**Background**

We sell science kits to schools and toy shops. We want a toy six-wheeled planetary rover that a child builds and then drives on different kinds of energy. It has two arms and a head, so that it is also a figure to play with.

**Goals**

- It drives on sunlight, on salt water or on replaceable cells. The child selects one source, and no source may charge another.
- On cells the drive is rated 3 V, 0.12 W.
- Speed on a smooth table: 50 to 100 mm/s on cells, at least 40 in full sun, at least 15 on salt water.
- One set of cells lasts at least 5 hours on a smooth table.
- On cells it climbs a 5 degree ramp.
- The front wheels follow bumps and dips of 3 mm while the other wheels stand on flat floor.
- Part of the drive can be seen turning from outside.
- The arms pose from 10 degrees below level to 90 above. The head nods. The sun-catching surface tilts through at least 40 degrees. All stay where they are put.

**Constraints**

- At most 160 mm long, 85 wide and 95 high in any pose, and at most 100 g.
- Built by children from eight years with one small screwdriver, without soldering or liquid glue. Ready-wired modules are allowed.
- EN 71-1 and EN IEC 62115. The cells can be reached only with a tool, and the screw stays with its cover.
- Salt water must not reach the drive or the cells in normal use.
- The body's sides are coloured and see-through, as in the rest of our range.
- 100,000 kits a year, at a factory cost of at most 4 US dollars each.

## Design

**What the weakest supply can push**

The salt-water cell decides the drive. I take the full 100 g, so 1 N of weight. Plain wheel bores should drag with about 6% of that, or 0.06 N; a 5 degree ramp adds 1 N × sin 5° = 0.09 N. The rover needs 0.15 N on the ramp.

A 6 × 12 mm coreless motor for 1 to 3 V should give 0.2 mN m stalled at 150 mA, and idle at about 4 mA. On the flat, 0.06 N × 13 mm / 174 / 0.6 = 0.0075 mN m, or 6 mA. With idling that makes 10 mA. An 18 × 18 mm air electrode should give 16 to 32 mA at 1.2 V, which is enough.

**Five spur stages instead of a worm**

A worm saves gears, but at about 30% efficiency it doubles the 6 mA. The total is then 16 mA, all that a weak salt cell gives. I choose five spur stages of 10 to 31 teeth, module 0.5: 3.1⁵ = 286 to 1, at perhaps 60%.

Four of the gears are one compound moulding, on three 2 mm steel pins, because the second and fourth share a pin. Stalled, the output gear carries 0.2 × 286 × 0.6 = 34 mN m, or 4.4 N at its 7.75 mm pitch radius. Over a 1.6 mm face that is 4.4 / (1.6 × 0.5 × 0.3) = 18 MPa, which acetal bears, as it yields at about 60.

The output gear sits on a steel hexagon, 2 mm across flats, that crosses the body. A 23-tooth gear on each end meshes outside the body with 14 teeth on the middle wheel's hub, so the last stage is in view. At 9,000 rpm the wheels turn at 9,000 / 174 = 52 rpm, or 70 mm/s on a 13 mm radius. At its running torque of 0.05 mN m the motor pushes with 0.05 × 174 × 0.6 / 13 mm = 0.40 N, against the 0.15 N needed.

**Two driven wheels, two that swing**

Driving the rear wheels too needs idlers on each flank. The cost aim rules them out, and makes all six wheels one moulding, hub teeth included.

A rocking carrier for middle and rear wheels would have to pivot on the cross shaft to hold the 15 mm gear centres, with its own bearing and stops. I fix the carriers with pegs and a snap hook, and let only the front legs swing. A leg is 27.5 mm long and points 37 degrees down; 10 degrees each way lifts its wheel 4.1 mm and drops it 3.6 mm.

Each wheel snaps onto the 4 mm split pin of an acetal hub disc. Its barbs close by 0.4 mm a side on 5.4 mm arms, a strain of 1.5 × 1.1 × 0.4 / 5.4² = 2.3%. ABS would be near its limit.

**Three supplies in the tail**

Two AAA cells last longer, but weigh about 23 g and are 44.5 mm long. Two LR44 cells weigh 3.8 g, and 120 mAh / 10 mA = 12 hours. They lie in a door's cradle and come out with it. The door's M2 screw is held by an E-clip and runs in a brass insert, since a thread cut in ABS wears with every change of cells.

The salt cell lies in a drawer below. The gearbox floor steps up from 6.4 to 14.8 mm above the table there, so the brine stays outside it. The bay drains to the rear.

A 35 × 30 mm panel should give 60 mA at 2 V in full sun, six times the need on the flat. The deck is only about 23 mm wide and the head tilts back over it, so the panel stands behind the body on a strut.

A non-shorting four-way slide switch connects one supply at a time; its fourth position is off.

**A clear skin on a dark box**

The gearbox halves locate motor, shafts and supplies, and want a stiff, cheap plastic: ABS. The clear flanks and canopy are polycarbonate, because polystyrene is brittle at pegs and at the arm's axle. Polycarbonate cracks under lasting tension, so in each press fit it is the peg and never the socket. The pins that pass through the flanks are loose in them and grip in the ABS behind.

**Joints that stay put**

Each arm turns on a hollow axle of the flank, braked by a 3 × 1 O-ring squeezed by a quarter. Keys stop it 15 degrees below level and 100 above. The head's 3 mm bar snaps into an acetal mast, whose jaws stay sprung 0.1 mm open. The panel tilts 45 degrees between two horns. Tray and panel pull with about 0.07 N × 6 mm × sin 45° = 0.3 mN m; an O-ring on the hinge should hold 1 to 2.

**Moulds, dies and bought pieces**

At 100,000 a year the plastic pieces are injection moulded, with walls of mostly 1.0 to 1.3 mm, and draft on walls and bores. Holes that grip a peg are six-sided, so that a peg up to 0.08 mm oversize beds into the flats without splitting the boss. The hexagonal shaft is cold-headed from wire, and the four contacts are stamped in bronze. Flag, foam pads and felt are die-cut. Motor, panel, cells, electrodes, switch, plugs, pins, O-rings and screws are bought.

**Leads**

Thin 30 AWG leads bear about 500 mA, more than panel or salt cell gives, and there is no fuse. What fresh LR44 cells give into a short must still be measured. The motor's pair runs along the right wall, held off the gears by a rib and two lugs. The panel's pair has slack at the hinge. Both end in keyed plugs.

**What the factory closes and the child builds**

The factory solders the harness in front of the supply holder, stakes the contacts, lays motor, gears and holder in the right half, and screws the gearbox shut. Then it turns the gearbox over and, from outside, closes with hot melt the notch round the salt cell's leads and the slit behind it, between gearbox floor and supply holder. It also clips the screw into the cell door.

The child pushes on nose, rim and flanks, then carriers, side gears, legs, arms, fairings and wheels. Canopy, deck, flag, dish and the head on its mast follow, and last the panel, cells and drawer. Cells, salt plates and panel can be replaced without opening the gearbox.

**Check against the brief**

- Size: met. Arms level and panel tilted, the length is about 144 mm; the width is 73 mm plus a few mm of play in wheels and legs, the height 82 mm.
- Mass: to be weighed. The budget is 70 g; the mouldings may bring it to 80.
- Rating: met, 3 V × 40 mA = 0.12 W.
- Speed: not shown on cells. 70 mm/s on cells holds at 9,000 rpm; lightly loaded, the motor should reach 9,000 × (0.2 − 0.0075) / (0.2 − 0.05) = 11,550 rpm, or 90 mm/s. Side gears of 24 teeth on hubs of 13 would make that 101, and pass the limit of 100. But 0.2 mN m at 150 mA implies up to 3 V × 150 mA / 0.2 mN m = 2,250 rad/s, or 168 mm/s. The motor's measured curve must settle the gear ratio before release. About 44 in sun and 22 on salt water are estimates.
- Cell life: 12 hours nominal, to be tested. The 120 mAh are rated at a far smaller current; 5 hours need 50 mAh at 10 mA.
- Ramp: the motor has the force. Grip is to be tested: with an estimated 0.5 N on the driven pair, the hard treads need a friction of 0.15 / 0.5 = 0.3. If they slip, the driven wheels need soft tyres. On salt water the ramp may stall it.
- Bumps: met at the front wheels, 4.1 mm up and 3.6 down. With an arm at its lower stop, a fully raised wheel may brush it; the arm's rod must be slimmed there. A step under the driven wheels may stop the rover.
- Visible drive: met; the side gears show above the middle wheels.
- Poses: ranges met, arms −15 to 100 degrees, panel 45. Holding friction is to be tested.
- One source at a time: met by the switch.
- Salt water: the bay is outside the gearbox. Hot melt closes the 1.6 mm notch that lets two 0.6 mm leads through, and the 0.3 mm slit behind it; left open, both would lead brine to the gears. Spilling when the rover is turned over is to be tested, also toward the cells: if brine passes their door, it needs a seal.
- See-through sides: met.
- Cells behind a tool, screw captive: met. The rest of both standards is to be tested.
- Building by a child: one screwdriver suffices; the force of the press fits is to be tested.
- Cost: not costed; moulds, bought pieces and assembly must be priced against the 4 dollars before tooling. One wheel moulding, one compound gear used four times, plain bores and no circuit board serve it.

Known weak spot: the split wheel pins are sized for the rover's weight. About 7 N from a leaning child, on one pair of wheels, would bring them close to yield. This stays open: the pins must be thicker, or turned so that their slits stand upright and both halves share the load. A fall from a table is not calculated either, and has to be.

design.py (build123d, millimetres) builds the pieces and their assembly, and ends with product, the parts list, where each made piece names the folder of its shop programs. Its other words: bodies: what moves as one, the first standing still; joins: how the copies of a body hold; joints: a tree, each at 0 in the pose drawn; after: joints that move first; holds_by: the pair that keeps a setting, or hand, or load; stops: copies that meet at the end of a range; couples: gears, screws, belts and cables; rolls: how it runs on the floor; cables: drawn only; order: each copy with the way it comes from, and how far; show: about six seconds of the product at work; comes_out: pulls right out; along: threaded on before the wire is fixed; bends: pressed aside as the other moves; limbs: a latch, tab or flap that bends as part of its piece; yearly: how many are made in a year; spec: the ratings, loads, sizes and flows of such a product; drives: what moves each axis. Part 1 of 3:

FILE: design.py
"""Six-wheeled solar rover kit. x to its left, y to the rear, z up; the origin is on the floor under the middle axle."""
from functools import cache
from math import acos, atan2, cos, degrees, hypot, pi, radians, sin, tan

from build123d import *


# ---- Moulding
WALL = 1.2
DRAFT, FINE = 1.0, 0.6  # degrees: walls; ribs, bosses and bores
TIGHT = 0.04  # a press fit over its seat
CRUSH = 0.08  # a round peg over the flats of its six-sided hole: more than the mouldings scatter, less than splits the boss
GRIP = 0.1  # a springy jaw is moulded so much closer than the bar that it holds
PLAY = 0.2  # a running fit
GAP = 0.1
LEAD = 0.3  # lead-in chamfer
SEAT = 3  # so deep a hole stays straight, to grip; the rest has draft
PEG, PEG_LONG, BOSS = 2.0, 2.8, 4.2
SCREW_PILOT, SCREW_CLEAR = 1.6, 2.2  # for 2 mm thread-forming screws

# ---- Axes, as (y, z)
WHEEL_R = 13
FRONT_AXLE, MIDDLE_AXLE, REAR_AXLE = (-34.5, WHEEL_R), (0, WHEEL_R), (37, WHEEL_R)
CROSS_SHAFT = (9, 25)
LEG_PIVOT = (-12.5, 29.5)
ARM_PIVOT = (-14.6, 36.8)
HEAD_PIVOT = (-0.8, 64)
PANEL_PIVOT = (65.3, 52)
LEG_SWING = 10  # each way
HEAD_RANGE = (-142, 104)  # from the deck to the canopy
PANEL_RANGE = (0, 45)  # between the strut's two horns
ARM_RANGE = (-15, 100)  # above level, between the shell's two keys
ARM_LEFT, ARM_RIGHT = 14.5, 52.5


def toward(start, length, angle):
    """The point that lies a length from start, at an angle from the first axis."""
    return start[0] + length * cos(radians(angle)), start[1] + length * sin(radians(angle))


def bearing(start, end):
    return degrees(atan2(end[1] - start[1], end[0] - start[0]))


# ---- Gears, as (module, teeth, profile shift, tip radius)
PINION = (0.5, 10, 0.4, 3.1)
GEAR = (0.5, 31, -0.3, 8.1)
SIDE_GEAR = (0.8, 23, 0, 10.0)
HUB_PINION = (0.8, 14, 0.25, 6.45)
PRESSURE_ANGLE, THINNING = 20, 0.11  # each tooth is thinned by so many modules, for backlash
CENTRES, GEAR_PLAY = 10.25, 0.15  # the teeth push the gears apart by their play on the shafts
SHAFT_2 = toward(CROSS_SHAFT, CENTRES, -60)  # carries the second and the fourth gear
SHAFT_1 = toward(SHAFT_2, CENTRES, 180)
SHAFT_3 = toward(SHAFT_2, CENTRES, 48)  # the third gear's pinion passes the output gear by 0.85
MOTOR_AXIS = toward(SHAFT_1, CENTRES, 195)
SHAFT_D, SHAFT_LONG, SHAFT_BOSS = 2, 18, 3.8  # ISO 2338 pin 2 x 18
HEX_AF, HEX_LONG = 2, 32
HEX_RIB, HEX_GRIP = 0.3, 3  # radius of the crush ribs in a gear's bore, and their length in a side gear
GUIDE_BORE, GUIDE_X = 2.7, 7.4  # each wall holds the bare shaft in line until the side gears are on
GEAR_WIDE, PINION_WIDE, GEAR_STEP = 1.6, 2.9, 2.3
GEAR_LONG = GEAR_WIDE + PINION_WIDE
GATE_AT, GATE_POCKET = 4.5, (2.4, 0.6)  # a large gear's gate, from its axis; the pocket that sinks it in a running face
GEAR_X = [1.1 - k * GEAR_STEP for k in range(4)]  # the pinion's end of each compound gear
OUTPUT_X = GEAR_X[3] + 0.6
OUTPUT_HUB = GUIDE_X - PLAY + OUTPUT_X
MOTOR_D, MOTOR_LONG, MOTOR_SHAFT, MOTOR_X = 6, 12, 0.8, 2.7  # 0612 coreless motor; its front face
MOTOR_PINION_X = 3.5

# ---- Faces across the rover, as x
BOX_X, SHELL_X, PANEL_X, BULGE_X, SOCKET_X = 10, 11.3, 14, 13, 15.1
BOX_IN = BOX_X - WALL
SHELL_IN = BOX_X + GAP
LEG_IN, CARRIER_IN, WEB_IN, WEB_OUT = 15.3, 14.2, 17.3, 18.4
HUB_IN, TEETH_X, RECESS_X, CONE_X, DRUM_IN, TREAD_X, NOTCH_X, DRUM_OUT = 18.6, 22.2, 23.6, 24.3, 25.2, 25.6, 33.5, 36.5
SPIGOT_END, HUB_END = 19.3, 24.6  # a wheel's bore runs from the one to the other
SIDE_GEAR_OUT, JOURNAL_IN = 21.8, 8.9
SKIRT_X, ARM_X = 18.8, 22

# ---- Wheels and their hubs
DRUM_R, CONE_R, FLOOR_R, RECESS_R, TREADS, TREAD_ARC, NOTCH_ARC = 12.55, 11, 8, 4.7, 5, 62, 11
WHEEL_BOSS_R, DISC_R, DISC_THICK = 7.1, 5.7, 1.0
TREAD_DRAFT = 0.8
AXLE_D, AXLE_HOLE, AXLE_ROOT, SPIGOT_D = 4, 1.8, 5.2, 8.2  # the hub disc's axle pin, whose root is pressed into the spigot
SNAP_BARB, SNAP_WIDE, SNAP_LONG = 0.5, 2.2, 1.4
WINDOW_OUT, WINDOW_WIDE = 4.9, 2.4
JOURNAL_BORE, JOURNAL_BOSS = 4.6, 6.8
HOOK_AT, HOOK_WIDE, HOOK_THICK, HOOK_BARB = (19, 11.3), 3, 1.2, 0.7  # the carrier's snap hook, by its lower edge

# ---- Legs and flanged pins
LEG_LONG = hypot(FRONT_AXLE[0] - LEG_PIVOT[0], FRONT_AXLE[1] - LEG_PIVOT[1])
LEG_WAY = bearing(LEG_PIVOT, FRONT_AXLE)
LEG_WIDE, LEG_CHANNEL, CHANNEL_DEEP, LEG_EYE_R = 7, 5, 1.1, 5
LEG_STOP_R = 7.5
LEG_STOP = toward(LEG_PIVOT, LEG_STOP_R, LEG_WAY)
LEG_STOP_D = LEG_CHANNEL - 2 * LEG_STOP_R * sin(radians(LEG_SWING))
PIN_HEAD, PIN_THICK = 7.6, 1.3
PIN_BORE, PIN_NECK, PIN_HEX = 4.6, 2.2, 3.0
PIN_PEG, PIN_SHANK = 2.8, 5.6  # the shank is loose in the clear shell, and grips in the gearbox
SHELL_PIN = (-1.5, 36.5)

# ---- Arms and fairings
BALL_R, ARM_DROP, WRIST = 6.7, 3, 35
ARM_STEPS = [(2.2, 9.7), (3.3, 21.5), (2.85, 23.3), (2.15, 31.2), (2.3, WRIST)]  # radius, and how far from the pivot it ends
ROOT_R, ROOT_END, CHIN_R, CHIN_AT = 2.7, 8.4, 5, 3.3
CLAW = [(WRIST - 0.6, 1.4), (36.8, 5), (43.2, 5), (45.3, 1.7), (44.5, 1.2), (42.4, 3), (39.1, 2.5)]
CLAW_THROAT, CLAW_THICK = 38.4, 3.6
ARM_POCKETS = [(4.9, 7.2, 2.8), (11, 14.4, 3.6), (15.4, 18.6, 3.6), (19.6, 22.3, 3.2), (23.6, 25.2, 2), (26.2, 30.2, 2)]  # from, to, width
STUB_D, STUB_END, SLEEVE_R = 4.4, 22.5, 3.6  # the shell's stub axle, and the arm's sleeve on it
RING_BORE, RING_CORD, RING_ROOM = 3, 1, 1.4  # O-ring 3 x 1
VENT_D = 1.1  # through the stub, so that the ring shuts no air in the sleeve
KEY_R, KEY_ARC, LUG_ARC, LUG_WAY = 4.7, 40, 60, 145  # the stops; where the lug points when the arm is level
FAIRING_TILT = -12
FAIRING_ROWS = [(3.2, 6.6, 7.1), (6.5, 6.9, 5.9), (12, 6.4, 4.2), (17, 5.8, 3.5), (20.5, 4.8, 2.9), (22.5, 3.2, 2)]  # behind the pivot, half height, depth
FAIRING_POST = (-4.8, 31.5)

# ---- Body
BOX_FRONT, BOX_REAR, BOX_BOTTOM, BOX_TOP = -23, 41, 6.4, 42.4
BULKHEAD = (28.8, 14.8)  # the gearbox steps up over the salt cell's bay, which so lies outside it
BOX = [(BOX_FRONT, BOX_TOP), (BOX_FRONT, 16), (-11, BOX_BOTTOM), (BULKHEAD[0], BOX_BOTTOM), BULKHEAD, (BOX_REAR, BULKHEAD[1]), (BOX_REAR, BOX_TOP)]
BULGE = [(-8.5, 19.7), (-12, 12), (-10.5, 7.8), (0, 7.8), (0, 17.8), (-1.7, 19.7)]
BOX_SCREWS = [(-16.5, 33), (24.8, 10.2)]
BOX_DOWELS = [(-17, 20.5), (24, 37.5)]
SCREW_SEAT, SCREW_WELL = 2, 4.6  # under the head, as x; the well's diameter
PEG_X, RIM_PEGS, NOSE_PEG_Z, PEG_PAD, PEG_HOLE = 5.5, (-11, 31), 26.5, 3.4, 3.6
FRONT_EAR, REAR_EAR = (-8.4, 14.6), (33.6, 21.6)
SHELL_TOP, BAND_LOW, BAND_END, NOSE_X = 41, 39.9, -9.8, 12.5
NOSE_FRONT, NOSE_TOP, NOSE_SOCKET_Z = -28.2, 42.3, 34.3
RIM_TOP, RIM_FRONT, RIM_TONGUE = 43.7, 8.5, 9.4
DECK_X, DECK_FRONT, DECK_REAR, DECK_STEP, DECK_TOP, APRON_TOP = 11.3, 4, 36.5, 46.1, 48.4, 46.7
POST_X, POST_Y, POST_SEAT, POST_PEG, POST_COLLAR = 8.5, 33.3, 49, 3.2, 5.2
POST_FOOT = 2.9
DECK_PEGS = [(5, 9.5), (-5, 16)]
CANOPY_PEGS = [(7.2, -19), (-7.2, -19), (0, -11)]
CANOPY_POST_D, CANOPY_SOCKET = 3, BOX_TOP + SEAT  # a post of the canopy, and the top of the rim's socket that it stands on
CANOPY_BACK = -4.5

# ---- Head, flag and dish (the head's sizes are from its pivot)
BAR_D = 3
CLIP_MOUTH, CLIP_WALL = 2.7, 0.85  # the jaws open 0.3 as the bar goes in, and stay 0.1 open
HEAD_X, HEAD_LOW, HEAD_TOP, HEAD_BRIDGE, HEAD_FACE, HEAD_BACK = 17.5, 2.8, 16.7, 7.2, -2, 2.2
EYE_X, EYE_Z, EYE_D, EYE_THICK, RING_HIGH = 12.2, 11.2, 5.8, 1.0, 1.5
EYE_FLANGE = 7.2
HEAD_PEGS = [(6, 13), (-6, 12)]
POLE_D, POLE_HIGH, FLAG_LOW, FLAG_HIGH, FLAG_LONG, FLAG_THICK = 2.5, 29, 16.8, 10.3, 14.2, 0.5
DISH_D, DISH_RIM, DISH_TILT, DISH_SEAT = 17, 4.1, 8, (0, 17.4)  # where the dish sits on its stand, as (x, z)

# ---- Panel (the tray's sizes are from its pivot)
TRAY_X, TRAY_FRONT, TRAY_REAR, TRAY_LOW, TRAY_TOP = 19, -17, 17.5, 3.6, 7.4
TRAY_FLOOR = TRAY_LOW + WALL
STRUT_X, BLOCK_X, BLOCK_Y, BLOCK_LOW = 2, 7.3, 3, -2.8
HINGE_D, HINGE_LONG, GLAND = 2, 14, (3.65, 1.3)  # ISO 2338 pin 2 x 14; the seat of the O-ring 2 x 1 that brakes it
SOLAR = (35, 30, 1.8)
PAD = (30, 7, 0.5)
PAD_Y, PAD_R = 11, 1
LEAD_HOLE, PLUG_WAY = (-4.5, 5.6), (5, 3.8, 0.5)  # the panel's plug passes here, ahead of the rear pad: wide, long, corner radius

# ---- Supply holder at the tail
TAIL_X, TAIL_FRONT, TAIL_PARTING, TAIL_SLAB, TAIL_REAR, TAIL_TOP = 8.4, 33.5, 38, 45.4, 49.4, 41
TAIL_LUGS, LUG = (23, 36), (2, 3)
BAY_X, BAY_FRONT = TAIL_X - WALL, TAIL_FRONT + WALL
CELL_LOW, CELL_TOP, WIRING_LOW = 14.7, 27.5, 28.6
CELL_D, CELL_LONG = 11.6, 5.4  # IEC LR44
CRADLE, DOOR_THICK = 1, 1.6  # the floor of the door's cradle, and its back
CELL_AT = (TAIL_REAR - DOOR_THICK - GAP - CELL_D / 2, CELL_LOW + CRADLE + CELL_D / 2)
DOOR_SCREW, EAR_THICK, EAR_HALF = (-11, 17.7), 2.6, 3
CAPTIVE_LONG, CAPTIVE_NECK, CLIP_SEAT = 6, (1.5, 2.7), (4.4, 0.6)  # M2 screw with a neck for the E-clip DIN 6799 1.5
INSERT_HOLE, INSERT_BOSS = 3, 5  # brass insert M2 x 4
SWITCH, SWITCH_Z, KNOB = (13, 3.8, 4), 30.7, (2, 6)  # wide, high, deep; the knob's side and length
SWITCH_STEP, SWITCH_WAYS = 2, 4
SWITCH_THROW = SWITCH_STEP * (SWITCH_WAYS - 1)
PLUG, PLUG_AT, PLUG_SEAT = (4.25, 3.2, 7), (-5.1, 37.3), 42.6  # wire socket, 2 ways at 1.25: wide, high, deep; (x, z); its floor
MOTOR_PLUG = (11, 36.6)  # the mouth of the motor's socket, as (y, z)
TENONS, TENON_Z = [(3.8, 3.8, TAIL_REAR - 2.8), (3, 2.8, TAIL_REAR - 5.8)], 37.5  # two steps: wide, high, and where each ends
STRIP, STRIP_WIDE, STRIP_BEND, STRIP_FOOT, STRIP_HOLE, STRIP_HOLE_AT, STRIP_BOW = 0.2, 4, 0.6, 5.4, 1.6, 3.1, 1.3
TAG_WIDE, TAG_LONG, TAG_EYE = 2, 3.2, 1  # a contact's solder tag stands off the wall
STUD_D, STUD_HEAD = 1.5, (2.8, 0.7)  # heat-staked

# ---- Salt-water cell, in a bay of its own under the tail
SALT_X, SALT_LOW, SALT_TOP, SALT_REAR = 12.65, 7.65, 13.35, 54.4  # the bay's room at its front wall, and its mouth
SALT_WALL, DRAWER_WALL, AIR_SLOT = 1.35, 1.05, 2
DRAWER_FRONT, DRAWER_TOP, DRAWER_PLAY, LEDGE_X, SUMP = 35, 12.8, 0.15, -8.1, 0.95
PLATE, CATHODE, FELT, ANODE = 18, 0.5, 1, 0.5  # three squares, from the bottom up
PLATE_AT = (2.35, DRAWER_FRONT + 1.25 + PLATE / 2)
TAB, TAB_Y = (3.9, 5, 0.15), 41.2  # the air electrode's nickel tab, where it lies on the ledge
CATCH_THICK, CATCH_TIP, CATCH_AT, CATCH_NUB, CATCH_BEND = 1.1, 45.2, 46.5, 0.65, 4.3  # a springy finger in the drawer's side, and the degrees that it gives


# ---- Planes, sketches and small features
def side(x, at=(0, 0)):
    """Seen from the left: (y, z)."""
    return Plane((x, *at), x_dir=(0, 1, 0), z_dir=(1, 0, 0))


def front(y, at=(0, 0)):
    """Seen from the front: (x, z). Its normal points forward."""
    return Plane((at[0], y, at[1]), x_dir=(1, 0, 0), z_dir=(0, -1, 0))


def level(z, at=(0, 0)):
    return Plane((*at, z))


def both_sides(half):
    """An outline that is symmetric across its first axis' zero."""
    return [*half, *[(-u, v) for u, v in reversed(half) if u]]


def outline(plane, points, r=0):
    with BuildSketch(plane) as sketch:
        Polygon(*points, align=None)
        if r:
            fillet(sketch.vertices(), r)
    return sketch.sketch


def oblong(plane, u0, u1, v0, v1, r=0):
    (u0, u1), (v0, v1) = sorted((u0, u1)), sorted((v0, v1))
    return outline(plane, [(u0, v0), (u1, v0), (u1, v1), (u0, v1)], r)


def window(plane, wide, high, r=0):
    return oblong(plane, -wide / 2, wide / 2, -high / 2, high / 2, r)


def disc(plane, d):
    with BuildSketch(plane) as sketch:
        Circle(d / 2)
    return sketch.sketch


def hexagon(plane, across_flats, turn=0):
    with BuildSketch(plane) as sketch:
        RegularPolygon(across_flats / 2, 6, major_radius=False, rotation=turn)
    return sketch.sketch


def sector(plane, inner, outer, arc, middle):
    rims = [[toward((0, 0), r, middle + k * arc / 2) for k in (-1, 0, 1)] for r in (inner, outer)]
    with BuildSketch(plane) as sketch:
        with BuildLine():
            for rim in rims:
                ThreePointArc(*rim)
            for k in (0, 2):
                Line(rims[0][k], rims[1][k])
        make_face()
    return sketch.sketch


def teeth(plane, module, count, shift, tip):
    """Involute teeth, the first along the plane's first axis."""
    alpha, pitch = radians(PRESSURE_ANGLE), module * count / 2
    base, root = pitch * cos(alpha), pitch - module * (1.35 - shift)
    start = max(base, root)

    def half(r):
        roll = acos(base / max(r, base))
        return degrees((pi / 2 + 2 * shift * tan(alpha) - THINNING) / count + tan(alpha) - alpha - tan(roll) + roll)

    def flank(k, way):
        return [toward((0, 0), r, 360 * k / count + way * half(r)) for r in (root, start, (start + tip) / 2, tip)]

    with BuildSketch(plane) as sketch:
        with BuildLine():
            for k in range(count):
                rising, falling = flank(k, -1), flank(k, 1)
                for points in (rising, falling):
                    ThreePointArc(*points[1:])
                    if start > root:
                        Line(*points[:2])
                Line(rising[3], falling[3])
                Line(falling[0], flank(k + 1, -1)[0])
        make_face()
    return sketch.sketch


def spun(plane, profile):
    """A profile of (radius, height) revolved about the plane's normal."""
    with BuildPart() as solid:
        revolve(outline(Plane(plane.origin, x_dir=plane.x_dir, z_dir=-plane.y_dir), profile), Axis(plane.origin, plane.z_dir))
    return solid.part


def peg(plane, d, long):
    """A round peg with a lead-in; a negative length stands against the plane's normal."""
    way = 1 if long > 0 else -1
    return spun(plane, [(0, 0), (d / 2, 0), (d / 2, long - way * LEAD), (d / 2 - LEAD, long), (0, long)])


def socket(plane, d, deep):
    """A hole with a lead-in at its mouth, which lies in the plane."""
    way = 1 if deep > 0 else -1
    return spun(plane, [(0, 0), (d / 2 + LEAD, 0), (d / 2, way * LEAD), (d / 2, deep), (0, deep)])


def peg_hole(plane, d, deep):
    """Six-sided, so that a round peg beds into the flats without splitting the boss. Past its seat it only cores the boss out."""
    way = 1 if deep > 0 else -1
    with BuildPart() as hole:
        extrude(hexagon(plane, d), way * min(abs(deep), SEAT))
        add(spun(plane, [(0, 0), (d / 2 + LEAD, 0), (d / 2 - GAP, way * (LEAD + GAP)), (0, way * (LEAD + GAP))]))
        if abs(deep) > SEAT:
            extrude(disc(plane, d - 0.4), deep, taper=FINE)
    return hole.part


def hex_bore(plane, deep, grip):
    """For the hexagonal shaft: a lead-in, flats that slide on, and over the last part three crush ribs that take up the scatter of shaft and moulding."""
    way = 1 if deep > 0 else -1
    with BuildPart() as bore:
        extrude(hexagon(plane, HEX_AF + TIGHT), deep)
        for turn in (30, 150, 270):
            at = toward((0, 0), HEX_AF / 2 - TIGHT + HEX_RIB, turn)
            add(peg(Plane(plane.from_local_coords((*at, deep)), z_dir=plane.z_dir), 2 * HEX_RIB + 0.02, -way * grip), mode=Mode.SUBTRACT)
        add(spun(plane, [(0, 0), (HEX_AF / 2 + 0.5, 0), (HEX_AF / 2 - GAP, way * 0.6), (0, way * 0.6)]))
    return bore.part


def mirrored(piece):
    with BuildPart() as other:
        add(piece)
        mirror(about=Plane.YZ, mode=Mode.REPLACE)
    return other.part


CUT, KEEP = Mode.SUBTRACT, Mode.INTERSECT


# ---- Wheels, legs and carriers
def tread_fall(x):
    return (x - TREAD_X) * tan(radians(TREAD_DRAFT))


def tread_pads(angles):
    """Notched at the outer edge. They are highest at the inner edge, so that the load stands close to the bore."""
    end, gap = DRUM_OUT - 0.7, 360 / TREADS - TREAD_ARC
    wedge = lambda x, arc, middle: outline(side(x), [toward((0, 0), r, middle + k * arc / 2) for r, k in ((CONE_R, -1), (WHEEL_R + 1, -1), (WHEEL_R + 1, 1), (CONE_R, 1))])
    with BuildPart() as pads:
        add(spun(side(0), [(DRUM_R - 0.7, TREAD_X), (WHEEL_R, TREAD_X), (WHEEL_R - tread_fall(end), end), (DRUM_R - 0.7, end)]))
        for angle in angles:
            loft([wedge(x, arc, angle + 180 / TREADS) for x, arc in ((TREAD_X, gap), (end, gap + 2))], ruled=True, mode=CUT)
            loft([wedge(x, arc, angle) for x, arc in ((NOTCH_X, NOTCH_ARC), (end, NOTCH_ARC + 8))], ruled=True, mode=CUT)
    return pads.part


@cache
def make_wheel():
    treads = [360 * k / TREADS for k in range(TREADS)]
    drum_in, web, collar = DRUM_R - 1.15, CONE_X + 1.25, HUB_PINION[3] + 0.05
    bore, seat = (AXLE_D + PLAY) / 2, SPIGOT_END + GAP
    with BuildPart() as wheel:
        # Hub, dished web and drum
        add(spun(side(0), [(bore + 1, seat), (4.75, seat + PLAY), (4.78, TEETH_X), (collar, TEETH_X), (collar + 0.05, CONE_X), (FLOOR_R, CONE_X), (CONE_R, DRUM_IN),
                           (DRUM_R - 0.1, DRUM_IN), (DRUM_R, TREAD_X), (DRUM_R - tread_fall(DRUM_OUT), DRUM_OUT), (drum_in, DRUM_OUT), (drum_in - 0.11, web + 0.9), (FLOOR_R - 0.5, web), (RECESS_R, web),
                           (RECESS_R - 0.05, RECESS_X), (bore + 1.1, RECESS_X), (bore + 1, HUB_END), (bore, HUB_END), (bore, seat + LEAD), (bore + LEAD, seat)]))
        # Five pairs of ribs
        for angle in treads:
            for v in (-1.7, 1.7):
                rows = [(web - 0.3, 7, 11.6, 0.58), (DRUM_OUT - 2, 10.7, 11.7, 0.46)]
                loft([Rot(angle, 0, 0) * oblong(side(x), r0, r1, v - half, v + half) for x, r0, r1, half in rows], ruled=True)
        # Pinion on the hub
        extrude(teeth(side(TEETH_X), *HUB_PINION) - disc(side(TEETH_X), 8), -2.6)
        add(tread_pads(treads))
    return wheel.part


DISC_BACK = WEB_IN - DISC_THICK
BARB_X, SLIT_ROOT = HUB_END + LEAD, SPIGOT_END + PLAY


@cache
def make_hub_disc():
    r, tip = AXLE_D / 2, BARB_X + SNAP_LONG
    with BuildPart() as hub:
        # Axle pin, split at its end into two snap arms
        add(spun(side(0), [(0, BARB_X), (r + SNAP_BARB, BARB_X), (r + SNAP_BARB, BARB_X + 0.3), (r - LEAD, tip), (0, tip)]))
        extrude(window(side(BARB_X), 8, SNAP_WIDE), SNAP_LONG, taper=FINE, mode=KEEP)
        add(peg(side(WEB_IN), AXLE_D, tip - 0.6 - WEB_IN))
        extrude(window(side(tip), AXLE_HOLE + GAP, 8), SLIT_ROOT - tip, taper=FINE, mode=CUT)
        # Disc and root, with a window under each barb
        extrude(disc(side(WEB_IN), 2 * DISC_R), -DISC_THICK)
        add(peg(side(WEB_IN), AXLE_ROOT, SPIGOT_END - WEB_IN))
        with BuildSketch(side(DISC_BACK)):
            Rectangle(2 * WINDOW_OUT, WINDOW_WIDE)
            Circle(r, mode=CUT)
        extrude(amount=SPIGOT_END - DISC_BACK, mode=CUT)
        extrude(disc(side(DISC_BACK), AXLE_HOLE), SLIT_ROOT - DISC_BACK, taper=FINE, mode=CUT)
    return hub.part


def spindle(at, inner_face):
    """The boss that carries a wheel, and the room in it for the hub disc, whose barbs pass the spigot freely."""
    r = SPIGOT_D / 2
    boss = spun(side(0, at), [(0, inner_face), (WHEEL_BOSS_R, inner_face), (WHEEL_BOSS_R - 0.08, WEB_OUT - LEAD), (WHEEL_BOSS_R - 0.4, WEB_OUT), (r, WEB_OUT), (r, SPIGOT_END - 0.2), (r - 0.2, SPIGOT_END), (0, SPIGOT_END)])
    recess = spun(side(0, at), [(0, inner_face), (DISC_R + 0.3, inner_face), (DISC_R + PLAY, WEB_IN), (0, WEB_IN)])
    return boss, recess + peg_hole(side(WEB_IN, at), AXLE_ROOT - CRUSH, SPIGOT_END - WEB_IN)


@cache
def make_leg():
    """About its pivot, pointing along +y. Left and right are the same."""
    boss, room = spindle((LEG_LONG, 0), LEG_IN)
    with BuildPart() as leg:
        extrude(oblong(side(LEG_IN), 0, LEG_LONG, -LEG_WIDE / 2, LEG_WIDE / 2), WEB_OUT - LEG_IN - 0.5, taper=DRAFT)
        extrude(oblong(side(WEB_OUT - 0.5), 0, LEG_LONG, 0.7 - LEG_WIDE / 2, LEG_WIDE / 2 - 0.7), 0.3, taper=20)
        extrude(disc(side(LEG_IN), 2 * LEG_EYE_R), WEB_OUT - LEG_IN, taper=DRAFT)
        # Channel, whose walls meet the stop peg
        extrude(oblong(side(LEG_IN), LEG_EYE_R + 0.3, LEG_LONG - WHEEL_BOSS_R, -LEG_CHANNEL / 2, LEG_CHANNEL / 2, 0.4), CHANNEL_DEEP, mode=CUT)
        add(boss)
        add(room, mode=CUT)
        # Eye, and the recess for the pin's flange
        extrude(disc(side(WEB_OUT), PIN_HEAD + 0.4), WEB_IN - GAP - WEB_OUT, mode=CUT)
        add(socket(side(WEB_IN - GAP), PIN_BORE, -3), mode=CUT)
    return leg.part


@cache
def make_flanged_pin():
    """The flange's underside is at x = 0."""
    neck = (PIN_BORE - PLAY) / 2
    with BuildPart() as pin:
        add(peg(side(-PIN_NECK), PIN_PEG + CRUSH, -PIN_SHANK))
        add(spun(side(0), [(0, -PIN_NECK), (neck, -PIN_NECK), (neck, 0), (PIN_HEAD / 2, 0), (PIN_HEAD / 2, PIN_THICK - LEAD), (PIN_HEAD / 2 - LEAD, PIN_THICK), (0, PIN_THICK)]))
        add(peg_hole(side(PIN_THICK), PEG + 0.02, -SEAT), mode=CUT)  # a lighter fit for its thin neck
        with BuildSketch(side(PIN_THICK)):
            with PolarLocations(2.5, 3, 20):
                Circle(0.55)
        extrude(amount=-0.3, mode=CUT)
    return pin.part


CARRIER_THICK, CARRIER_POCKET = 3, (8.5, 28.5, 10.2, 16.8)
HOOK_CATCH = BOX_IN - 0.15


def hook_section(x, more, low, top):
    return oblong(side(x, HOOK_AT), -HOOK_WIDE / 2 - more, HOOK_WIDE / 2 + more, low, top)


def hook_way(x):
    """The room that the hook takes while its barb rides over the gearbox's sill."""
    return hook_section(x, 0.3, -GAP, HOOK_THICK + HOOK_BARB + PLAY)


def hook_window():
    """The way from the carrier's outer face to the barb."""
    with BuildPart() as room:
        loft([hook_section(HOOK_CATCH, 0.1, -1, 0), hook_section(CARRIER_IN + CARRIER_THICK, 0.2, -1.1, 0.1)])
    return room.part


@cache
def make_carrier_left():
    thick = CARRIER_THICK
    with BuildPart() as carrier:
        with BuildSketch(side(CARRIER_IN)):
            Polygon((-4.5, 17), (-4.5, 9), (REAR_AXLE[0], 9), (REAR_AXLE[0], 18), (20, 18), (15.5, 29), (2, 29), (-2.2, 25), align=None)
            with Locations(FRONT_EAR):
                Circle(2.7)
            Polygon((FRONT_EAR[0] - 0.5, FRONT_EAR[1] + 2.6), (FRONT_EAR[0] - 0.5, FRONT_EAR[1] - 2.6), (-4, 10.5), (-4, 18.3), align=None)
            with Locations((REAR_EAR[0], REAR_EAR[1] - 3)):
                SlotCenterToCenter(6, 6.8, rotation=90)
        extrude(amount=thick)
        # Each ear has a rounded cap
        for (y, z), r in ((FRONT_EAR, 2.7), (REAR_EAR, 3.4)):
            add(spun(side(CARRIER_IN + thick, (y, z)), [(0, 0), (r - 0.1, 0), (r - 0.4, 0.45), (r - 1, 0.7), (0, 0.7)]))
        # Cored from the inner side
        extrude(oblong(side(CARRIER_IN), *CARRIER_POCKET, 1), thick - WALL, mode=CUT)
        extrude(outline(side(CARRIER_IN), [(7, 18), (18.5, 18), (14.7, 27.8), (13.3, 27.8), (13, 22), (10, 20.6), (5.5, 21.5), (4.7, 27.8), (2.5, 27.8), (-1, 24.5), (-1.7, 21.3), (3.5, 20.6)]), thick - WALL, mode=CUT)
        extrude(disc(side(CARRIER_IN), 7.6).moved(Pos(0, *CROSS_SHAFT)), WEB_OUT - CARRIER_IN, taper=DRAFT)
        extrude(disc(side(CARRIER_IN, CROSS_SHAFT), 5.3), WEB_OUT - CARRIER_IN, taper=FINE, mode=CUT)
        for axle in (MIDDLE_AXLE, REAR_AXLE):
            boss, room = spindle(axle, CARRIER_IN)
            add(boss)
            add(room, mode=CUT)
        for ear in (FRONT_EAR, REAR_EAR):
            add(peg_hole(side(CARRIER_IN, ear), PEG, 2.1), mode=CUT)
        # A hook catches in the gearbox, where the wheels' load would lever the carrier off
        loft([hook_section(CARRIER_IN + thick - WALL, 0.1, 0, HOOK_THICK + 0.2), hook_section(HOOK_CATCH, 0, 0, HOOK_THICK)])
        barb = [(0, -HOOK_BARB), (0.4, -HOOK_BARB), (1.6, 0.15)]
        loft([hook_section(HOOK_CATCH - s, -s / 50, low, HOOK_THICK - s / 50) for s, low in barb], ruled=True)
        add(hook_window(), mode=CUT)
    return carrier.part


@cache
def make_carrier_right():
    return mirrored(make_carrier_left())


# ---- Drive
@cache
def make_side_gear():
    journal = (JOURNAL_BORE - PLAY) / 2
    with BuildPart() as gear:
        extrude(teeth(side(HUB_IN), *SIDE_GEAR), SIDE_GEAR_OUT - HUB_IN)
        extrude(disc(side(SIDE_GEAR_OUT), 14.4), -0.3, mode=CUT)
        add(spun(side(HUB_IN), [(4, 0), (7, 0), (6.9, 1.3), (4.1, 1.3)]), mode=CUT)
        # Hub and journal
        add(spun(side(0), [(0, JOURNAL_IN), (journal - 0.2, JOURNAL_IN), (journal, JOURNAL_IN + 0.2), (journal, JOURNAL_IN + 3), (2.35, JOURNAL_IN + 3), (2.45, HUB_IN), (0, HUB_IN)]))
        add(hex_bore(side(JOURNAL_IN), HEX_LONG / 2 - JOURNAL_IN, HEX_GRIP), mode=CUT)
        add(spun(side(0), [(0, HEX_LONG / 2 + 1), (1.3, HEX_LONG / 2 + 1), (1.4, HUB_IN + 0.8), (1.85, HUB_IN + 0.8), (1.9, SIDE_GEAR_OUT), (0, SIDE_GEAR_OUT)]), mode=CUT)
        # Four mock screw heads
        with BuildSketch(side(SIDE_GEAR_OUT - 0.3)):
            with PolarLocations(4.6, 4):
                Circle(1.6)
                Rectangle(2.2, 0.8, mode=CUT)
                Rectangle(0.8, 2.2, mode=CUT)
        extrude(amount=-0.4, mode=CUT)
    return gear.part


def gate_pocket(x):
    """The gate's stub stays below a gear's back, past which its neighbours run."""
    wide, deep = GATE_POCKET
    with BuildPart() as pocket:
        extrude(disc(side(x, (GATE_AT, 0)), wide), -deep, taper=15)
    return pocket.part


@cache
def make_compound_gear():
    with BuildPart() as gear:
        extrude(teeth(side(0), *PINION), PINION_WIDE)
        extrude(teeth(side(PINION_WIDE), *GEAR), GEAR_WIDE)
        add(socket(side(0), SHAFT_D + GEAR_PLAY, GEAR_LONG), mode=CUT)
        add(gate_pocket(GEAR_LONG), mode=CUT)
    return gear.part


@cache
def make_output_gear():
    with BuildPart() as gear:
        extrude(teeth(side(0), *GEAR), GEAR_WIDE)
        extrude(disc(side(0), 4.6), -OUTPUT_HUB)
        add(hex_bore(side(GEAR_WIDE), -GEAR_WIDE - OUTPUT_HUB, OUTPUT_HUB + 1), mode=CUT)
        add(gate_pocket(GEAR_WIDE), mode=CUT)
    return gear.part


@cache
def make_motor_pinion():
    with BuildPart() as gear:
        extrude(teeth(side(0), *PINION), PINION_WIDE)
        add(peg_hole(side(0), MOTOR_SHAFT - 0.05, PINION_WIDE), mode=CUT)
    return gear.part


@cache
def make_hex_shaft():
    with BuildPart() as shaft:
        extrude(hexagon(side(0), HEX_AF), HEX_LONG / 2, both=True)
        end, r = HEX_LONG / 2, HEX_AF / 2 - LEAD
        add(spun(side(0), [(0, -end), (r, -end), (r + 1, 1 - end), (r + 1, end - 1), (r, end), (0, end)]), mode=KEEP)
    return shaft.part


def make_dowel(d, long):
    """ISO 2338."""
    r = d / 2
    return spun(Plane.XY, [(0, 0), (r - 0.2, 0), (r, 0.2), (r, long - 0.2), (r - 0.2, long), (0, long)])


MOTOR_TAG = 1.2


def make_motor():
    """The front face is at x = 0."""
    with BuildPart() as motor:
        extrude(disc(side(0), MOTOR_D), -MOTOR_LONG)
        extrude(disc(side(0), MOTOR_SHAFT + 0.04), 1 - MOTOR_LONG, mode=CUT)
        for way in (-1, 1):
            extrude(window(side(-MOTOR_LONG, (way * MOTOR_TAG, 0)), 0.8, 0.3), -0.8)
    return motor.part


def make_motor_rotor():
    with BuildPart() as rotor:
        extrude(disc(side(1.05 - MOTOR_LONG), MOTOR_SHAFT), MOTOR_LONG - 1.05 + MOTOR_PINION_X - MOTOR_X + PINION_WIDE)
    return rotor.part


def make_screw(long):
    """TAPPING 2: pan head, cross recess."""
    with BuildPart() as screw:
        add(spun(Plane.XY, [(0, -long), (0.2, -long), (1, 1.6 - long), (1, 0), (1.9, 0), (1.9, 0.95), (1.3, 1.65), (0, 1.65)]))
        with BuildSketch(level(1.65)):
            Rectangle(2, 0.5)
            Rectangle(0.5, 2)
        extrude(amount=-0.9, mode=CUT)
    return screw.part


def make_captive_screw():
    """M2, with the pan head of ISO 7045 and a neck under it."""
    neck, long = CAPTIVE_NECK
    with BuildPart() as screw:
        add(spun(Plane.XY, [(0, -CAPTIVE_LONG), (0.75, -CAPTIVE_LONG), (1, 0.25 - CAPTIVE_LONG), (1, -long), (neck / 2, -long), (neck / 2, 0), (2, 0), (2, 0.7), (1.2, 1.6), (0, 1.6)]))
        with BuildSketch(level(1.6)):
            Rectangle(2, 0.5)
            Rectangle(0.5, 2)
        extrude(amount=-0.9, mode=CUT)
    return screw.part


def make_screw_clip():
    """DIN 6799 1.5, open toward +x."""
    with BuildPart() as clip:
        with BuildSketch():
            Circle(2)
            Circle(CAPTIVE_NECK[0] / 2, mode=CUT)
            with Locations((1, 0)):
                Rectangle(2, 1.28, mode=CUT)
        extrude(amount=0.4)
    return clip.part


def make_insert():
    """Brass heat-set insert M2 x 4."""
    return spun(Plane.XY, [(1, 0), (INSERT_HOLE / 2, 0), (INSERT_HOLE / 2, -4), (1, -4)])


# ---- Gearbox: the dark inner body. Both halves are drawn toward +x; the right one is then mirrored.
BULGE_IN = BULGE_X - WALL
JOURNAL_X, LEAD_NOTCH = 11.5, 31.5
PIN_SEAT = SOCKET_X - PIN_NECK
PIN_SOCKETS = [(SHELL_PIN, PIN_SEAT), (LEG_PIVOT, PANEL_X - WALL - GAP)]  # and where each ends
DISC_STOP = DISC_BACK - GAP  # a post backs each hub disc that no finger reaches


def inset(sketch, by):
    with BuildSketch(Plane(sketch.faces()[0])) as smaller:
        add(Plane(sketch.faces()[0]).to_local_coords(sketch.faces()[0]))
        offset(amount=-by, kind=Kind.INTERSECTION)
    return smaller.sketch


def gearbox_room():
    """Open at the tail, where the supply holder stands in it."""
    y, z = TAIL_FRONT - LEAD - WALL, BULKHEAD[1]
    open_tail = [*BOX[:-2], (y, z), (y, z - 3), (BOX_REAR + 3, z - 3), (BOX_REAR + 3, BOX_TOP)]
    with BuildPart() as room:
        extrude(inset(outline(side(0), open_tail), WALL), BOX_IN, taper=DRAFT)
    return room.part


def gearbox_openings():
    """Top and front are open where rim and nose close them, and the salt cell's leads come up through a notch.."""
    with BuildPart() as openings:
        extrude(oblong(side(0), RIM_PEGS[0] + 4, RIM_PEGS[1] - 4, BOX_TOP - 1.6, BOX_TOP + 1), PEG_X + 1, taper=DRAFT)
        for z0, z1 in ((17.5, NOSE_PEG_Z - 3.2), (NOSE_PEG_Z + 3.2, BOX_TOP - 3)):
            extrude(oblong(side(0), BOX_FRONT - 1, BOX_FRONT + 1.6, z0, z1), PEG_X + 1, taper=DRAFT)
        extrude(window(side(0, (LEAD_NOTCH, BULKHEAD[1] + WALL / 2)), 1.6, 2), 0.8)
    return openings.solids()


def gearbox_half(shaft_faces, shaft_hole):
    """What both halves have. shaft_faces: where the boss of each gear shaft ends."""
    with BuildPart() as half:
        extrude(outline(side(0), BOX), BOX_X, taper=DRAFT)
        extrude(outline(side(BOX_X), BULGE, 1), BULGE_X - BOX_X, taper=3)
        chamfer(half.faces().sort_by(Axis.X)[-1].edges(), 0.4)
        add(gearbox_room(), mode=CUT)
        extrude(inset(outline(side(BOX_IN), BULGE), WALL + 0.1), BULGE_IN - BOX_IN, taper=2, mode=CUT)
        add(peg(side(BULGE_X, FRONT_EAR), PEG + CRUSH, CARRIER_IN + 2 - BULGE_X))
        add(peg(side(BULGE_X, (MIDDLE_AXLE[0] - 1.6, MIDDLE_AXLE[1])), 2.6, DISC_STOP - BULGE_X))
        # Bearing of the side gear, behind it the guide of the bare shaft
        extrude(disc(side(BOX_X, CROSS_SHAFT), JOURNAL_BOSS), JOURNAL_X - BOX_X)
        extrude(disc(side(BOX_IN, CROSS_SHAFT), JOURNAL_BOSS), GUIDE_X - BOX_IN, taper=DRAFT)
        add(socket(side(JOURNAL_X, CROSS_SHAFT), JOURNAL_BORE, JOURNAL_IN - 2 * PLAY - JOURNAL_X), mode=CUT)
        add(socket(side(GUIDE_X, CROSS_SHAFT), GUIDE_BORE, 2), mode=CUT)
        # Sockets of the two flanged pins
        for at, x in PIN_SOCKETS:
            extrude(disc(side(BOX_X, at), 5.6), x - BOX_X, taper=DRAFT)
            add(peg_hole(side(x, at), PIN_PEG, -SEAT), mode=CUT)
            extrude(hexagon(side(x - SEAT, at), PIN_PEG + 0.2), BOX_IN - x + SEAT, mode=CUT)
        # Blind bores of the gear shafts
        for at, x in zip((SHAFT_1, SHAFT_2, SHAFT_3), shaft_faces):
            root = SHAFT_BOSS + 2 * (BOX_IN - x) * tan(radians(FINE))
            add(spun(side(0, at), [(0, x), (SHAFT_BOSS / 2, x), (root / 2, BOX_IN), (root / 2, BOX_IN + 0.5), (0, BOX_IN + 0.5)]))
            r, floor = shaft_hole / 2, SHAFT_LONG / 2 + GAP
            seat = max(floor - SEAT + LEAD, x + LEAD + GAP)
            mouth = r + (seat - x - LEAD) * tan(radians(FINE))
            add(spun(side(0, at), [(0, x), (mouth + 0.2, x), (mouth, x + LEAD), (r, seat), (r, floor), (0, floor)]), mode=CUT)
        # Dowel bosses, which take the shell's pegs from outside
        for at in BOX_DOWELS:
            extrude(disc(side(BOX_IN, at), BOSS + 0.2), -BOX_IN, taper=FINE)
            add(peg_hole(side(BOX_X, at), PEG, -6), mode=CUT)
        # Pads and sockets for the pegs of rim and nose
        for y in RIM_PEGS:
            extrude(oblong(side(BOX_IN), y - 2.2, y + 2.2, BOX_TOP - PEG_PAD, BOX_TOP - 0.6), PEG_X - 2.2 - BOX_IN, taper=FINE)
            add(peg_hole(level(BOX_TOP, (PEG_X, y)), PEG, -PEG_HOLE), mode=CUT)
        extrude(oblong(side(BOX_IN), BOX_FRONT + 0.6, BOX_FRONT + PEG_PAD, NOSE_PEG_Z - 2.2, NOSE_PEG_Z + 2.2), PEG_X - 2.2 - BOX_IN, taper=FINE)
        add(peg_hole(front(BOX_FRONT, (PEG_X, NOSE_PEG_Z)), PEG, -PEG_HOLE), mode=CUT)
        add(gearbox_openings(), mode=CUT)
        # Windows for the carrier's hook and the lugs of the supply holder
        extrude(hook_way(BOX_IN), WALL, mode=CUT)
        for z in TAIL_LUGS:
            extrude(window(side(BOX_IN, (TAIL_PARTING - LUG[0] / 2, z)), LUG[0] + GAP, LUG[1] + GAP), WALL, mode=CUT)
    return half.part


@cache
def make_gearbox_left():
    with BuildPart() as half:
        add(gearbox_half([GEAR_X[k] + GEAR_LONG + PLAY for k in range(3)], SHAFT_D + 0.05))
        for at in BOX_DOWELS:
            add(peg(side(0, at), PEG + CRUSH, -PEG_LONG))
        # A post faces the motor's shaft, and keeps the motor in its cradle
        extrude(disc(side(BULGE_IN + 0.3, MOTOR_AXIS), 3), MOTOR_PINION_X + PINION_WIDE + 2 * PLAY - BULGE_IN - 0.3, taper=DRAFT)
        # A half collar over the cross shaft keeps the output gear against the far wall's guide
        rows = ((GUIDE_X + GAP, 0), (OUTPUT_X + GEAR_WIDE + PLAY, 0.12))
        loft([sector(side(x, CROSS_SHAFT), 1.7 + less, 3.2 - less, 140 - 60 * less, 85) for x, less in rows], ruled=True)
        for at in BOX_SCREWS:
            extrude(disc(side(BOX_IN, at), 6.8), -BOX_IN, taper=FINE)
            extrude(disc(side(BOX_X, at), SCREW_WELL), SCREW_SEAT - BOX_X, taper=FINE, mode=CUT)
            extrude(disc(side(0, at), SCREW_CLEAR), SCREW_SEAT, mode=CUT)
    return half.part


MOTOR_SEAT = MOTOR_LONG - MOTOR_X
WIRE_CLIP = (-5.5, 25)


@cache
def make_gearbox_right():
    motor = side(0, MOTOR_AXIS)
    bore = MOTOR_D / 2 - TIGHT
    with BuildPart() as half:
        add(gearbox_half([PLAY - GEAR_X[k] for k in (0, 3, 2)], SHAFT_D - 0.03))
        for at in BOX_DOWELS:
            add(peg_hole(side(0, at), PEG, SEAT), mode=CUT)
        extrude(oblong(side(BOX_IN, BOX_SCREWS[1]), -1.5, 1.5, -3.3, -1.5), -BOX_IN, taper=FINE)  # ties the rear boss to the floor
        for at in BOX_SCREWS:
            extrude(disc(side(BOX_IN, at), 4.8), -BOX_IN, taper=FINE)
            r = SCREW_PILOT / 2
            add(spun(side(0, at), [(0, 0), (r + LEAD, 0), (r + 0.04, LEAD), (r - 0.04, BOX_IN - 1.5), (0, BOX_IN - 1.5)]), mode=CUT)
        # Motor cradle: a tube as long as the motor, with a shoulder, a slot for the leads and three straight crush ribs
        mouth = 1 - MOTOR_X
        add(spun(motor, [(bore + 0.25, mouth), (bore + 1.35, mouth), (bore + 1.5, BULGE_IN + 0.3), (bore - 0.9, BULGE_IN + 0.3), (bore - 0.6, MOTOR_SEAT), (bore + 0.12, MOTOR_SEAT)]))
        extrude(oblong(side(mouth, MOTOR_AXIS), -1.3, 1.3, 0, 4.7), BULGE_IN - mouth, taper=DRAFT, mode=CUT)
        rib = [(mouth, 0.19, bore + 0.3), (mouth + 0.6, 0.2, bore), (MOTOR_SEAT, 0.35, bore)]
        for turn in (60, 180, 300):
            loft([Pos(0, *MOTOR_AXIS) * Rot(turn, 0, 0) * oblong(side(x), -half, half, r, bore + 0.5) for x, half, r in rib], ruled=True)
        # Two ribs hold the motor's socket, and the lower one keeps its leads off the gears; two lugs pinch the leads
        (y, z), jaw = MOTOR_PLUG, PLUG[1] / 2 + TIGHT
        for way, start, end in ((-1, y - 6, y + PLUG[2] + 2), (1, y, y + PLUG[2])):
            extrude(outline(front(end), [(BOX_IN, z + way * jaw), (BOX_IN - 2.7, z + way * jaw), (BOX_IN - 3, z + way * (jaw + LEAD)), (BOX_IN - 3, z + way * (jaw + 1.05)), (BOX_IN, z + way * (jaw + 1.1))]),
                    end - start, dir=(0, -1, 0))
            extrude(window(side(BOX_IN, (WIRE_CLIP[0] + way * 1.15, WIRE_CLIP[1])), WALL, 2), -2)
        mirror(about=Plane.YZ, mode=Mode.REPLACE)
    return half.part


# ---- Outer body
SHELL = [(BOX_FRONT, BAND_LOW - GAP), (BOX_FRONT, 28.4), (-21.2, 26.5), (-20.5, 19), (-14.5, 11.5), (-12.6, 11.5), (-8.8, 20.1), (-1.5, 20.1), (0.4, 18), (0.4, 13), (31, 13), (33, BULKHEAD[1] + GAP),
         (38.3, BULKHEAD[1] + GAP), (BOX_REAR, 19), (BOX_REAR, SHELL_TOP), (BAND_END + 1.2, SHELL_TOP), (BAND_END + GAP, BAND_LOW - GAP)]
FRONT_PANEL = [(-26, 39.1), (-26, 30.4), (-21, 27), (-19.5, 28), (-16, 25.2), (-8, 25.2), (-3.3, 29.3), (-7, 33), (-6.3, 34.4), (-9.4, 38.8), (-11.4, BAND_LOW - GAP), (-21.3, BAND_LOW - GAP), (-21.8, 39.1)]
REAR_PANEL = [(5.5, SHELL_TOP), (5.5, 32.5), (13.5, 30), (17, 17), (38, 17), (BOX_REAR, 21), (BOX_REAR, SHELL_TOP)]
NOSE_LAP = NOSE_X + 0.15

@cache
def make_shell_left():
    high = PANEL_X - SHELL_IN
    with BuildPart() as shell:
        extrude(outline(side(SHELL_IN), SHELL), SHELL_X - SHELL_IN)
        # Two raised panels and the boss of the pin, hollow behind
        for panel in (FRONT_PANEL, REAR_PANEL):
            extrude(outline(side(SHELL_IN), panel), high, taper=2)
        extrude(disc(side(SHELL_IN, SHELL_PIN), 8.2), SOCKET_X - SHELL_IN, taper=2)
        for panel in (FRONT_PANEL, REAR_PANEL):
            extrude(inset(outline(side(SHELL_IN), panel), WALL), high - WALL, mode=CUT)
        extrude(oblong(side(SHELL_IN), -30, BOX_FRONT, 20, 45), NOSE_LAP - SHELL_IN, mode=CUT)
        extrude(disc(side(SHELL_IN, SHELL_PIN), 6.2), PIN_SEAT + GAP - SHELL_IN, mode=CUT)
        add(socket(side(SOCKET_X, SHELL_PIN), PIN_BORE, -3), mode=CUT)
        extrude(disc(side(SHELL_IN, CROSS_SHAFT), JOURNAL_BOSS + 0.8), WALL, mode=CUT)
        extrude(hook_way(SHELL_IN), WALL, mode=CUT)  # a notch in the lower edge for the carrier's hook
        # Armour plates on the rear panel, and two lugs on its rear edge
        for plate in ([(7.5, 40.5), (7.5, 38.2), (40.3, 38.2), (40.3, 40.5)],
                      [(25.5, 37.2), (23.3, 33.6), (24.2, 31.6), (34.2, 31.6), (35.8, 37.2)],
                      [(7.5, 37.2), (7.5, 33.2), (14.5, 31), (15.3, 28), (21.5, 28), (23, 31.3), (22.1, 33.7), (24.2, 37.2)],
                      [(36.9, 37.2), (35, 30.6), (26, 30.6), (23, 25), (39.6, 25), (39.6, 37.2)]):
            extrude(outline(side(PANEL_X - 0.3), plate), 0.45)
        for z in (22.5, 32.3):
            extrude(oblong(side(SHELL_IN), BOX_REAR - 0.5, BOX_REAR + 1, z, z + 4.7, 0.4), high, taper=DRAFT)
        # Hexagonal socket, through which the leg's pin passes without strain; and the leg's stop
        extrude(disc(side(PANEL_X, LEG_PIVOT), 6.6), SOCKET_X - PANEL_X)
        add(peg_hole(side(SOCKET_X, LEG_PIVOT), PIN_HEX, -SEAT), mode=CUT)
        extrude(disc(side(SHELL_IN, LEG_STOP), 4.4), high + 0.3, taper=2)
        add(peg(side(PANEL_X + 0.3, LEG_STOP), LEG_STOP_D, LEG_IN + CHANNEL_DEEP - PLAY - PANEL_X - 0.3))
        extrude(disc(side(SHELL_IN, LEG_STOP), 2), high - 1, mode=CUT)
        # The arm's stub axle, with a seat for its friction ring and a key at each end of its swing
        r, seat, tip = STUB_D / 2, RING_BORE / 2 + 0.02, STUB_END + RING_ROOM - GAP
        add(spun(side(0, ARM_PIVOT), [(0, SHELL_IN), (2.8, SHELL_IN), (2.8, PANEL_X - 0.5), (r + 0.05, PANEL_X - 0.5), (r - 0.04, STUB_END - 0.2), (r - 0.2, STUB_END), (seat, STUB_END), (seat, tip - 0.2),
                                      (seat - 0.2, tip), (0, tip)]))
        for lift, way in zip(ARM_RANGE, (1, -1)):
            middle = LUG_WAY - lift + way * (LUG_ARC + KEY_ARC) / 2
            loft([sector(side(x, ARM_PIVOT), 1.6, KEY_R - less, KEY_ARC - 30 * less, middle) for x, less in ((PANEL_X - 0.3, -0.04), (SKIRT_X - 0.4, 0.04))], ruled=True)
        add(spun(side(0, ARM_PIVOT), [(0, SHELL_IN), (1.1, SHELL_IN), (1, SKIRT_X), (VENT_D / 2, SKIRT_X), (VENT_D / 2 + 0.05, tip), (0, tip)]), mode=CUT)
        # The fairing's socket, and the pegs
        extrude(disc(side(SHELL_IN, FAIRING_POST), BOSS + 0.2), high - 0.5)
        add(socket(side(PANEL_X, FAIRING_POST), PEG + CRUSH + 0.15, -high), mode=CUT)
        extrude(disc(side(SHELL_IN, BOX_DOWELS[1]), 3.6), high - 0.5)
        for at in BOX_DOWELS:
            add(peg(side(SHELL_IN, at), PEG + CRUSH, -PEG_LONG))
        add(peg(side(PANEL_X, REAR_EAR), PEG + CRUSH, CARRIER_IN + 2 - PANEL_X))
    return shell.part


@cache
def make_shell_right():
    return mirrored(make_shell_left())


NOSE_BACK = BOX_FRONT - GAP


def nose_skin(less):
    """The nose's outside, or with less the room in it."""
    back = NOSE_BACK + less
    with BuildPart() as skin:
        face = [(10.2 - less, 21.5), (NOSE_X - less, 27 + less / 3), (NOSE_X - less, NOSE_TOP - less)]
        extrude(outline(front(back), both_sides(face)), back - NOSE_FRONT - less, taper=DRAFT)
        extrude(outline(level(0), both_sides([(14, -15), (14 - less, -22.4 + less / 3), (10.2 - less / 2, NOSE_FRONT + less)])), 50, mode=KEEP)
        extrude(outline(side(0), [(-15, 20), (-15, 50), (-30, 50), (-30, 31.5 + 2 * less), (-24.2 + less, 20)]), 20, both=True, mode=KEEP)
        # Bumper
        rows = [(back, 10.6, 13.7, 23.6), (-26.2, 10.4, 14.1, 23.1), (-27.4 + less, 9.4, 16, 21.7)]
        loft([oblong(front(y), less - x, x - less, low + less, top - less, 1) for y, x, low, top in (rows[::2] if less else rows)], ruled=True)
    return skin.part


@cache
def make_nose():
    with BuildPart() as nose:
        add(nose_skin(0))
        # Raised centre, with its hexagonal socket
        extrude(outline(front(NOSE_FRONT + 0.5), both_sides([(3.8, 28), (5.5, 30.5), (5.5, NOSE_TOP - 0.15)])), 1.3, taper=15)
        # A block on each end of the bumper
        for way in (-1, 1):
            loft([oblong(front(y), way * inner, way * outer, 20.5, top) for y, inner, outer, top in ((NOSE_BACK, 8.3, 10.5, 24.4), (-26.3, 8.4, 10.35, 24.2), (-27.3, 8.5, 9.4, 22))], ruled=True)
        add(nose_skin(WALL), mode=CUT)
        extrude(disc(front(NOSE_FRONT - 0.8, (0, NOSE_SOCKET_Z)), 5.4), -0.4, mode=CUT)
        extrude(hexagon(front(NOSE_FRONT - 0.8, (0, NOSE_SOCKET_Z)), 3.2, 30), -2.5, mode=CUT)
        for way in (-1, 1):
            # A strip on each corner, and the band along each flank
            extrude(outline(level(29), [(way * x, y) for x, y in ((10.6, -26.6), (11.1, -27.3), (11.7, -26.4), (11.75, -25.6))]), 11.5)
            band = [(SHELL_IN, BAND_LOW), (NOSE_X, BAND_LOW), (NOSE_X, NOSE_TOP - 0.9), (SHELL_X, NOSE_TOP), (SHELL_IN, NOSE_TOP)]
            extrude(outline(front(NOSE_BACK), [(way * x, z) for x, z in band]), NOSE_BACK - BAND_END, taper=FINE)
            # The band's root and the peg's boss run on to the front wall
            root = extrude(oblong(front(NOSE_BACK), way * SHELL_IN, way * NOSE_X, BAND_LOW, NOSE_TOP), 6, taper=-DRAFT, mode=Mode.PRIVATE)
            boss = spun(front(NOSE_BACK, (way * PEG_X, NOSE_PEG_Z)), [(0, 0), (1.5, 0), (1.6, 6), (0, 6)])
            for filler in (root, boss):
                add(filler & nose_skin(WALL / 2))
            add(peg(front(NOSE_BACK, (way * PEG_X, NOSE_PEG_Z)), PEG + CRUSH, -PEG_LONG))
        extrude(outline(side(0), [(BAND_END, BAND_LOW + 0.6), (BAND_END - 2.7, NOSE_TOP + GAP), (BAND_END + 1, NOSE_TOP + GAP)]), 20, both=True, mode=CUT)
    return nose.part


RIM_PEG_TOP = RIM_TOP + 2.4


@cache
def make_rim():
    with BuildPart() as rim:
        extrude(oblong(level(SHELL_TOP + GAP), -NOSE_X, NOSE_X, RIM_FRONT, BOX_REAR), RIM_TOP - SHELL_TOP - GAP)
        chamfer(rim.edges().filter_by(Axis.Y).group_by(Axis.Z)[-1], 0.8)
        extrude(oblong(level(SHELL_TOP), -SHELL_X, SHELL_X, RIM_FRONT, BOX_REAR), BOX_TOP - SHELL_TOP, mode=CUT)
        # A notch in each skirt
        extrude(outline(side(0), [(23.5, SHELL_TOP), (24.2, SHELL_TOP + 0.8), (29.4, SHELL_TOP + 0.8), (30.1, SHELL_TOP)]), NOSE_X, both=True, mode=CUT)
        # Tongue under the canopy, pegs down into the gearbox and up into the deck, sockets for the canopy
        extrude(outline(level(BOX_TOP), both_sides([(RIM_TONGUE, RIM_FRONT), (RIM_TONGUE, -21.5), (RIM_TONGUE - 1.5, BOX_FRONT)])), RIM_TOP - BOX_TOP)
        for y in RIM_PEGS:
            for way in (-1, 1):
                add(peg(level(BOX_TOP, (way * PEG_X, y)), PEG + CRUSH, -PEG_LONG))
        for at in DECK_PEGS:
            add(peg(level(RIM_TOP, at), PEG + CRUSH, RIM_PEG_TOP - RIM_TOP))
        for at in CANOPY_PEGS:
            extrude(disc(level(RIM_TOP, at), BOSS), CANOPY_SOCKET - RIM_TOP, taper=FINE)
            add(peg_hole(level(CANOPY_SOCKET, at), PEG, -SEAT), mode=CUT)
        for y0, y1 in ((-2.5, 6.5), (19, 28)):  # open under the deck
            extrude(oblong(level(BOX_TOP), -7.5, 7.5, y0, y1, 1), RIM_TOP - BOX_TOP, mode=CUT)
    return rim.part


CANOPY_FOOT, CANOPY_X = SHELL_TOP + GAP, 11.5
CANOPY_SEAT = [(-30, NOSE_TOP + GAP), (BAND_END - 2.4, NOSE_TOP + GAP), (BAND_END - 0.4, CANOPY_FOOT), (12, CANOPY_FOOT)]


def hump(less):
    """The canopy's lowest tier, or with less the room in it."""
    foot, lean = CANOPY_FOOT - less, tan(radians(4))
    rows = [(-28.4 + less, 6.9 - less / 2, 47.4), (-23.6 + less / 2, SHELL_X + 0.1 - less, 48.2), (-10, SHELL_X + 0.1 - less, 50.4), (RIM_FRONT, SHELL_X + 0.1 - less, 50.4)]
    if less:
        profile = [(-28.5 + less, 40), (-27.4 + less, 52), (-6, 52), (CANOPY_BACK - less, 40)]
    else:
        profile = [(-28.5, 40), (-27.4, 52), (-6.4, 52), (-1, RIM_TOP - GAP), (7, RIM_TOP - GAP), (RIM_FRONT - GAP, 42.4), (RIM_FRONT - GAP, 40)]
    with BuildPart() as tier:
        sections = []
        for y, x, top in rows:
            with BuildSketch(front(y)) as section:
                Polygon(*both_sides([(x, foot), (x - (top - less - foot) * lean, top - less)]), align=None)
                fillet(section.vertices().group_by(Axis.Y)[-1], 1.5 - less)
            sections.append(section.sketch)
        loft(sections, ruled=True)
        extrude(outline(side(0), [(y, z - less) for y, z in profile]), 20, both=True, mode=KEEP)
    return tier.part


def turret(less):
    """The cab on the canopy with its cross groove, and the pod on each side."""
    with BuildPart() as cab:
        if less:
            profile = [(-18, 45), (-17.8, 55), (-13.8, 55.8), (-9.2, 56.1), (-8.3, 55.7), (-7, 45)]
        else:
            profile = [(-27, 46.5), (-26.4, 48.8), (-24.7, 54.2), (-23.7, 55.2), (-22.7, 55.2), (-22.6, 52), (-21.8, 50.7), (-20.2, 50.7), (-19.4, 52), (-19.1, 56), (-14, 57), (-9, 57.3), (-7.3, 56.5), (-5.9, 46.5)]
        extrude(outline(side(0), profile, 0.5), 8, both=True)
        extrude(outline(front(0), both_sides([(6.4 - less, 44), (5.2 - less, 54.6 - less / 2), (3.4 - less / 2, 57.5 - less)]), 0.5), 30, mode=KEEP)
    with BuildPart() as pods:
        extrude(outline(side(0), [(-18 + less, 46), (-15 + less, 53.3 - less), (-9.5, 54.5 - less), (-7.4 - less, 53.2 - less / 2), (-6.3 - less, 46)], 0.4), 12, both=True)
        extrude(outline(front(0), both_sides([(9.3 - less, 45), (8.5 - less, 53.3 - less / 2), (7.2 - less / 2, 54.8 - less)]), 0.4), 30, mode=KEEP)
    return cab.part, pods.part
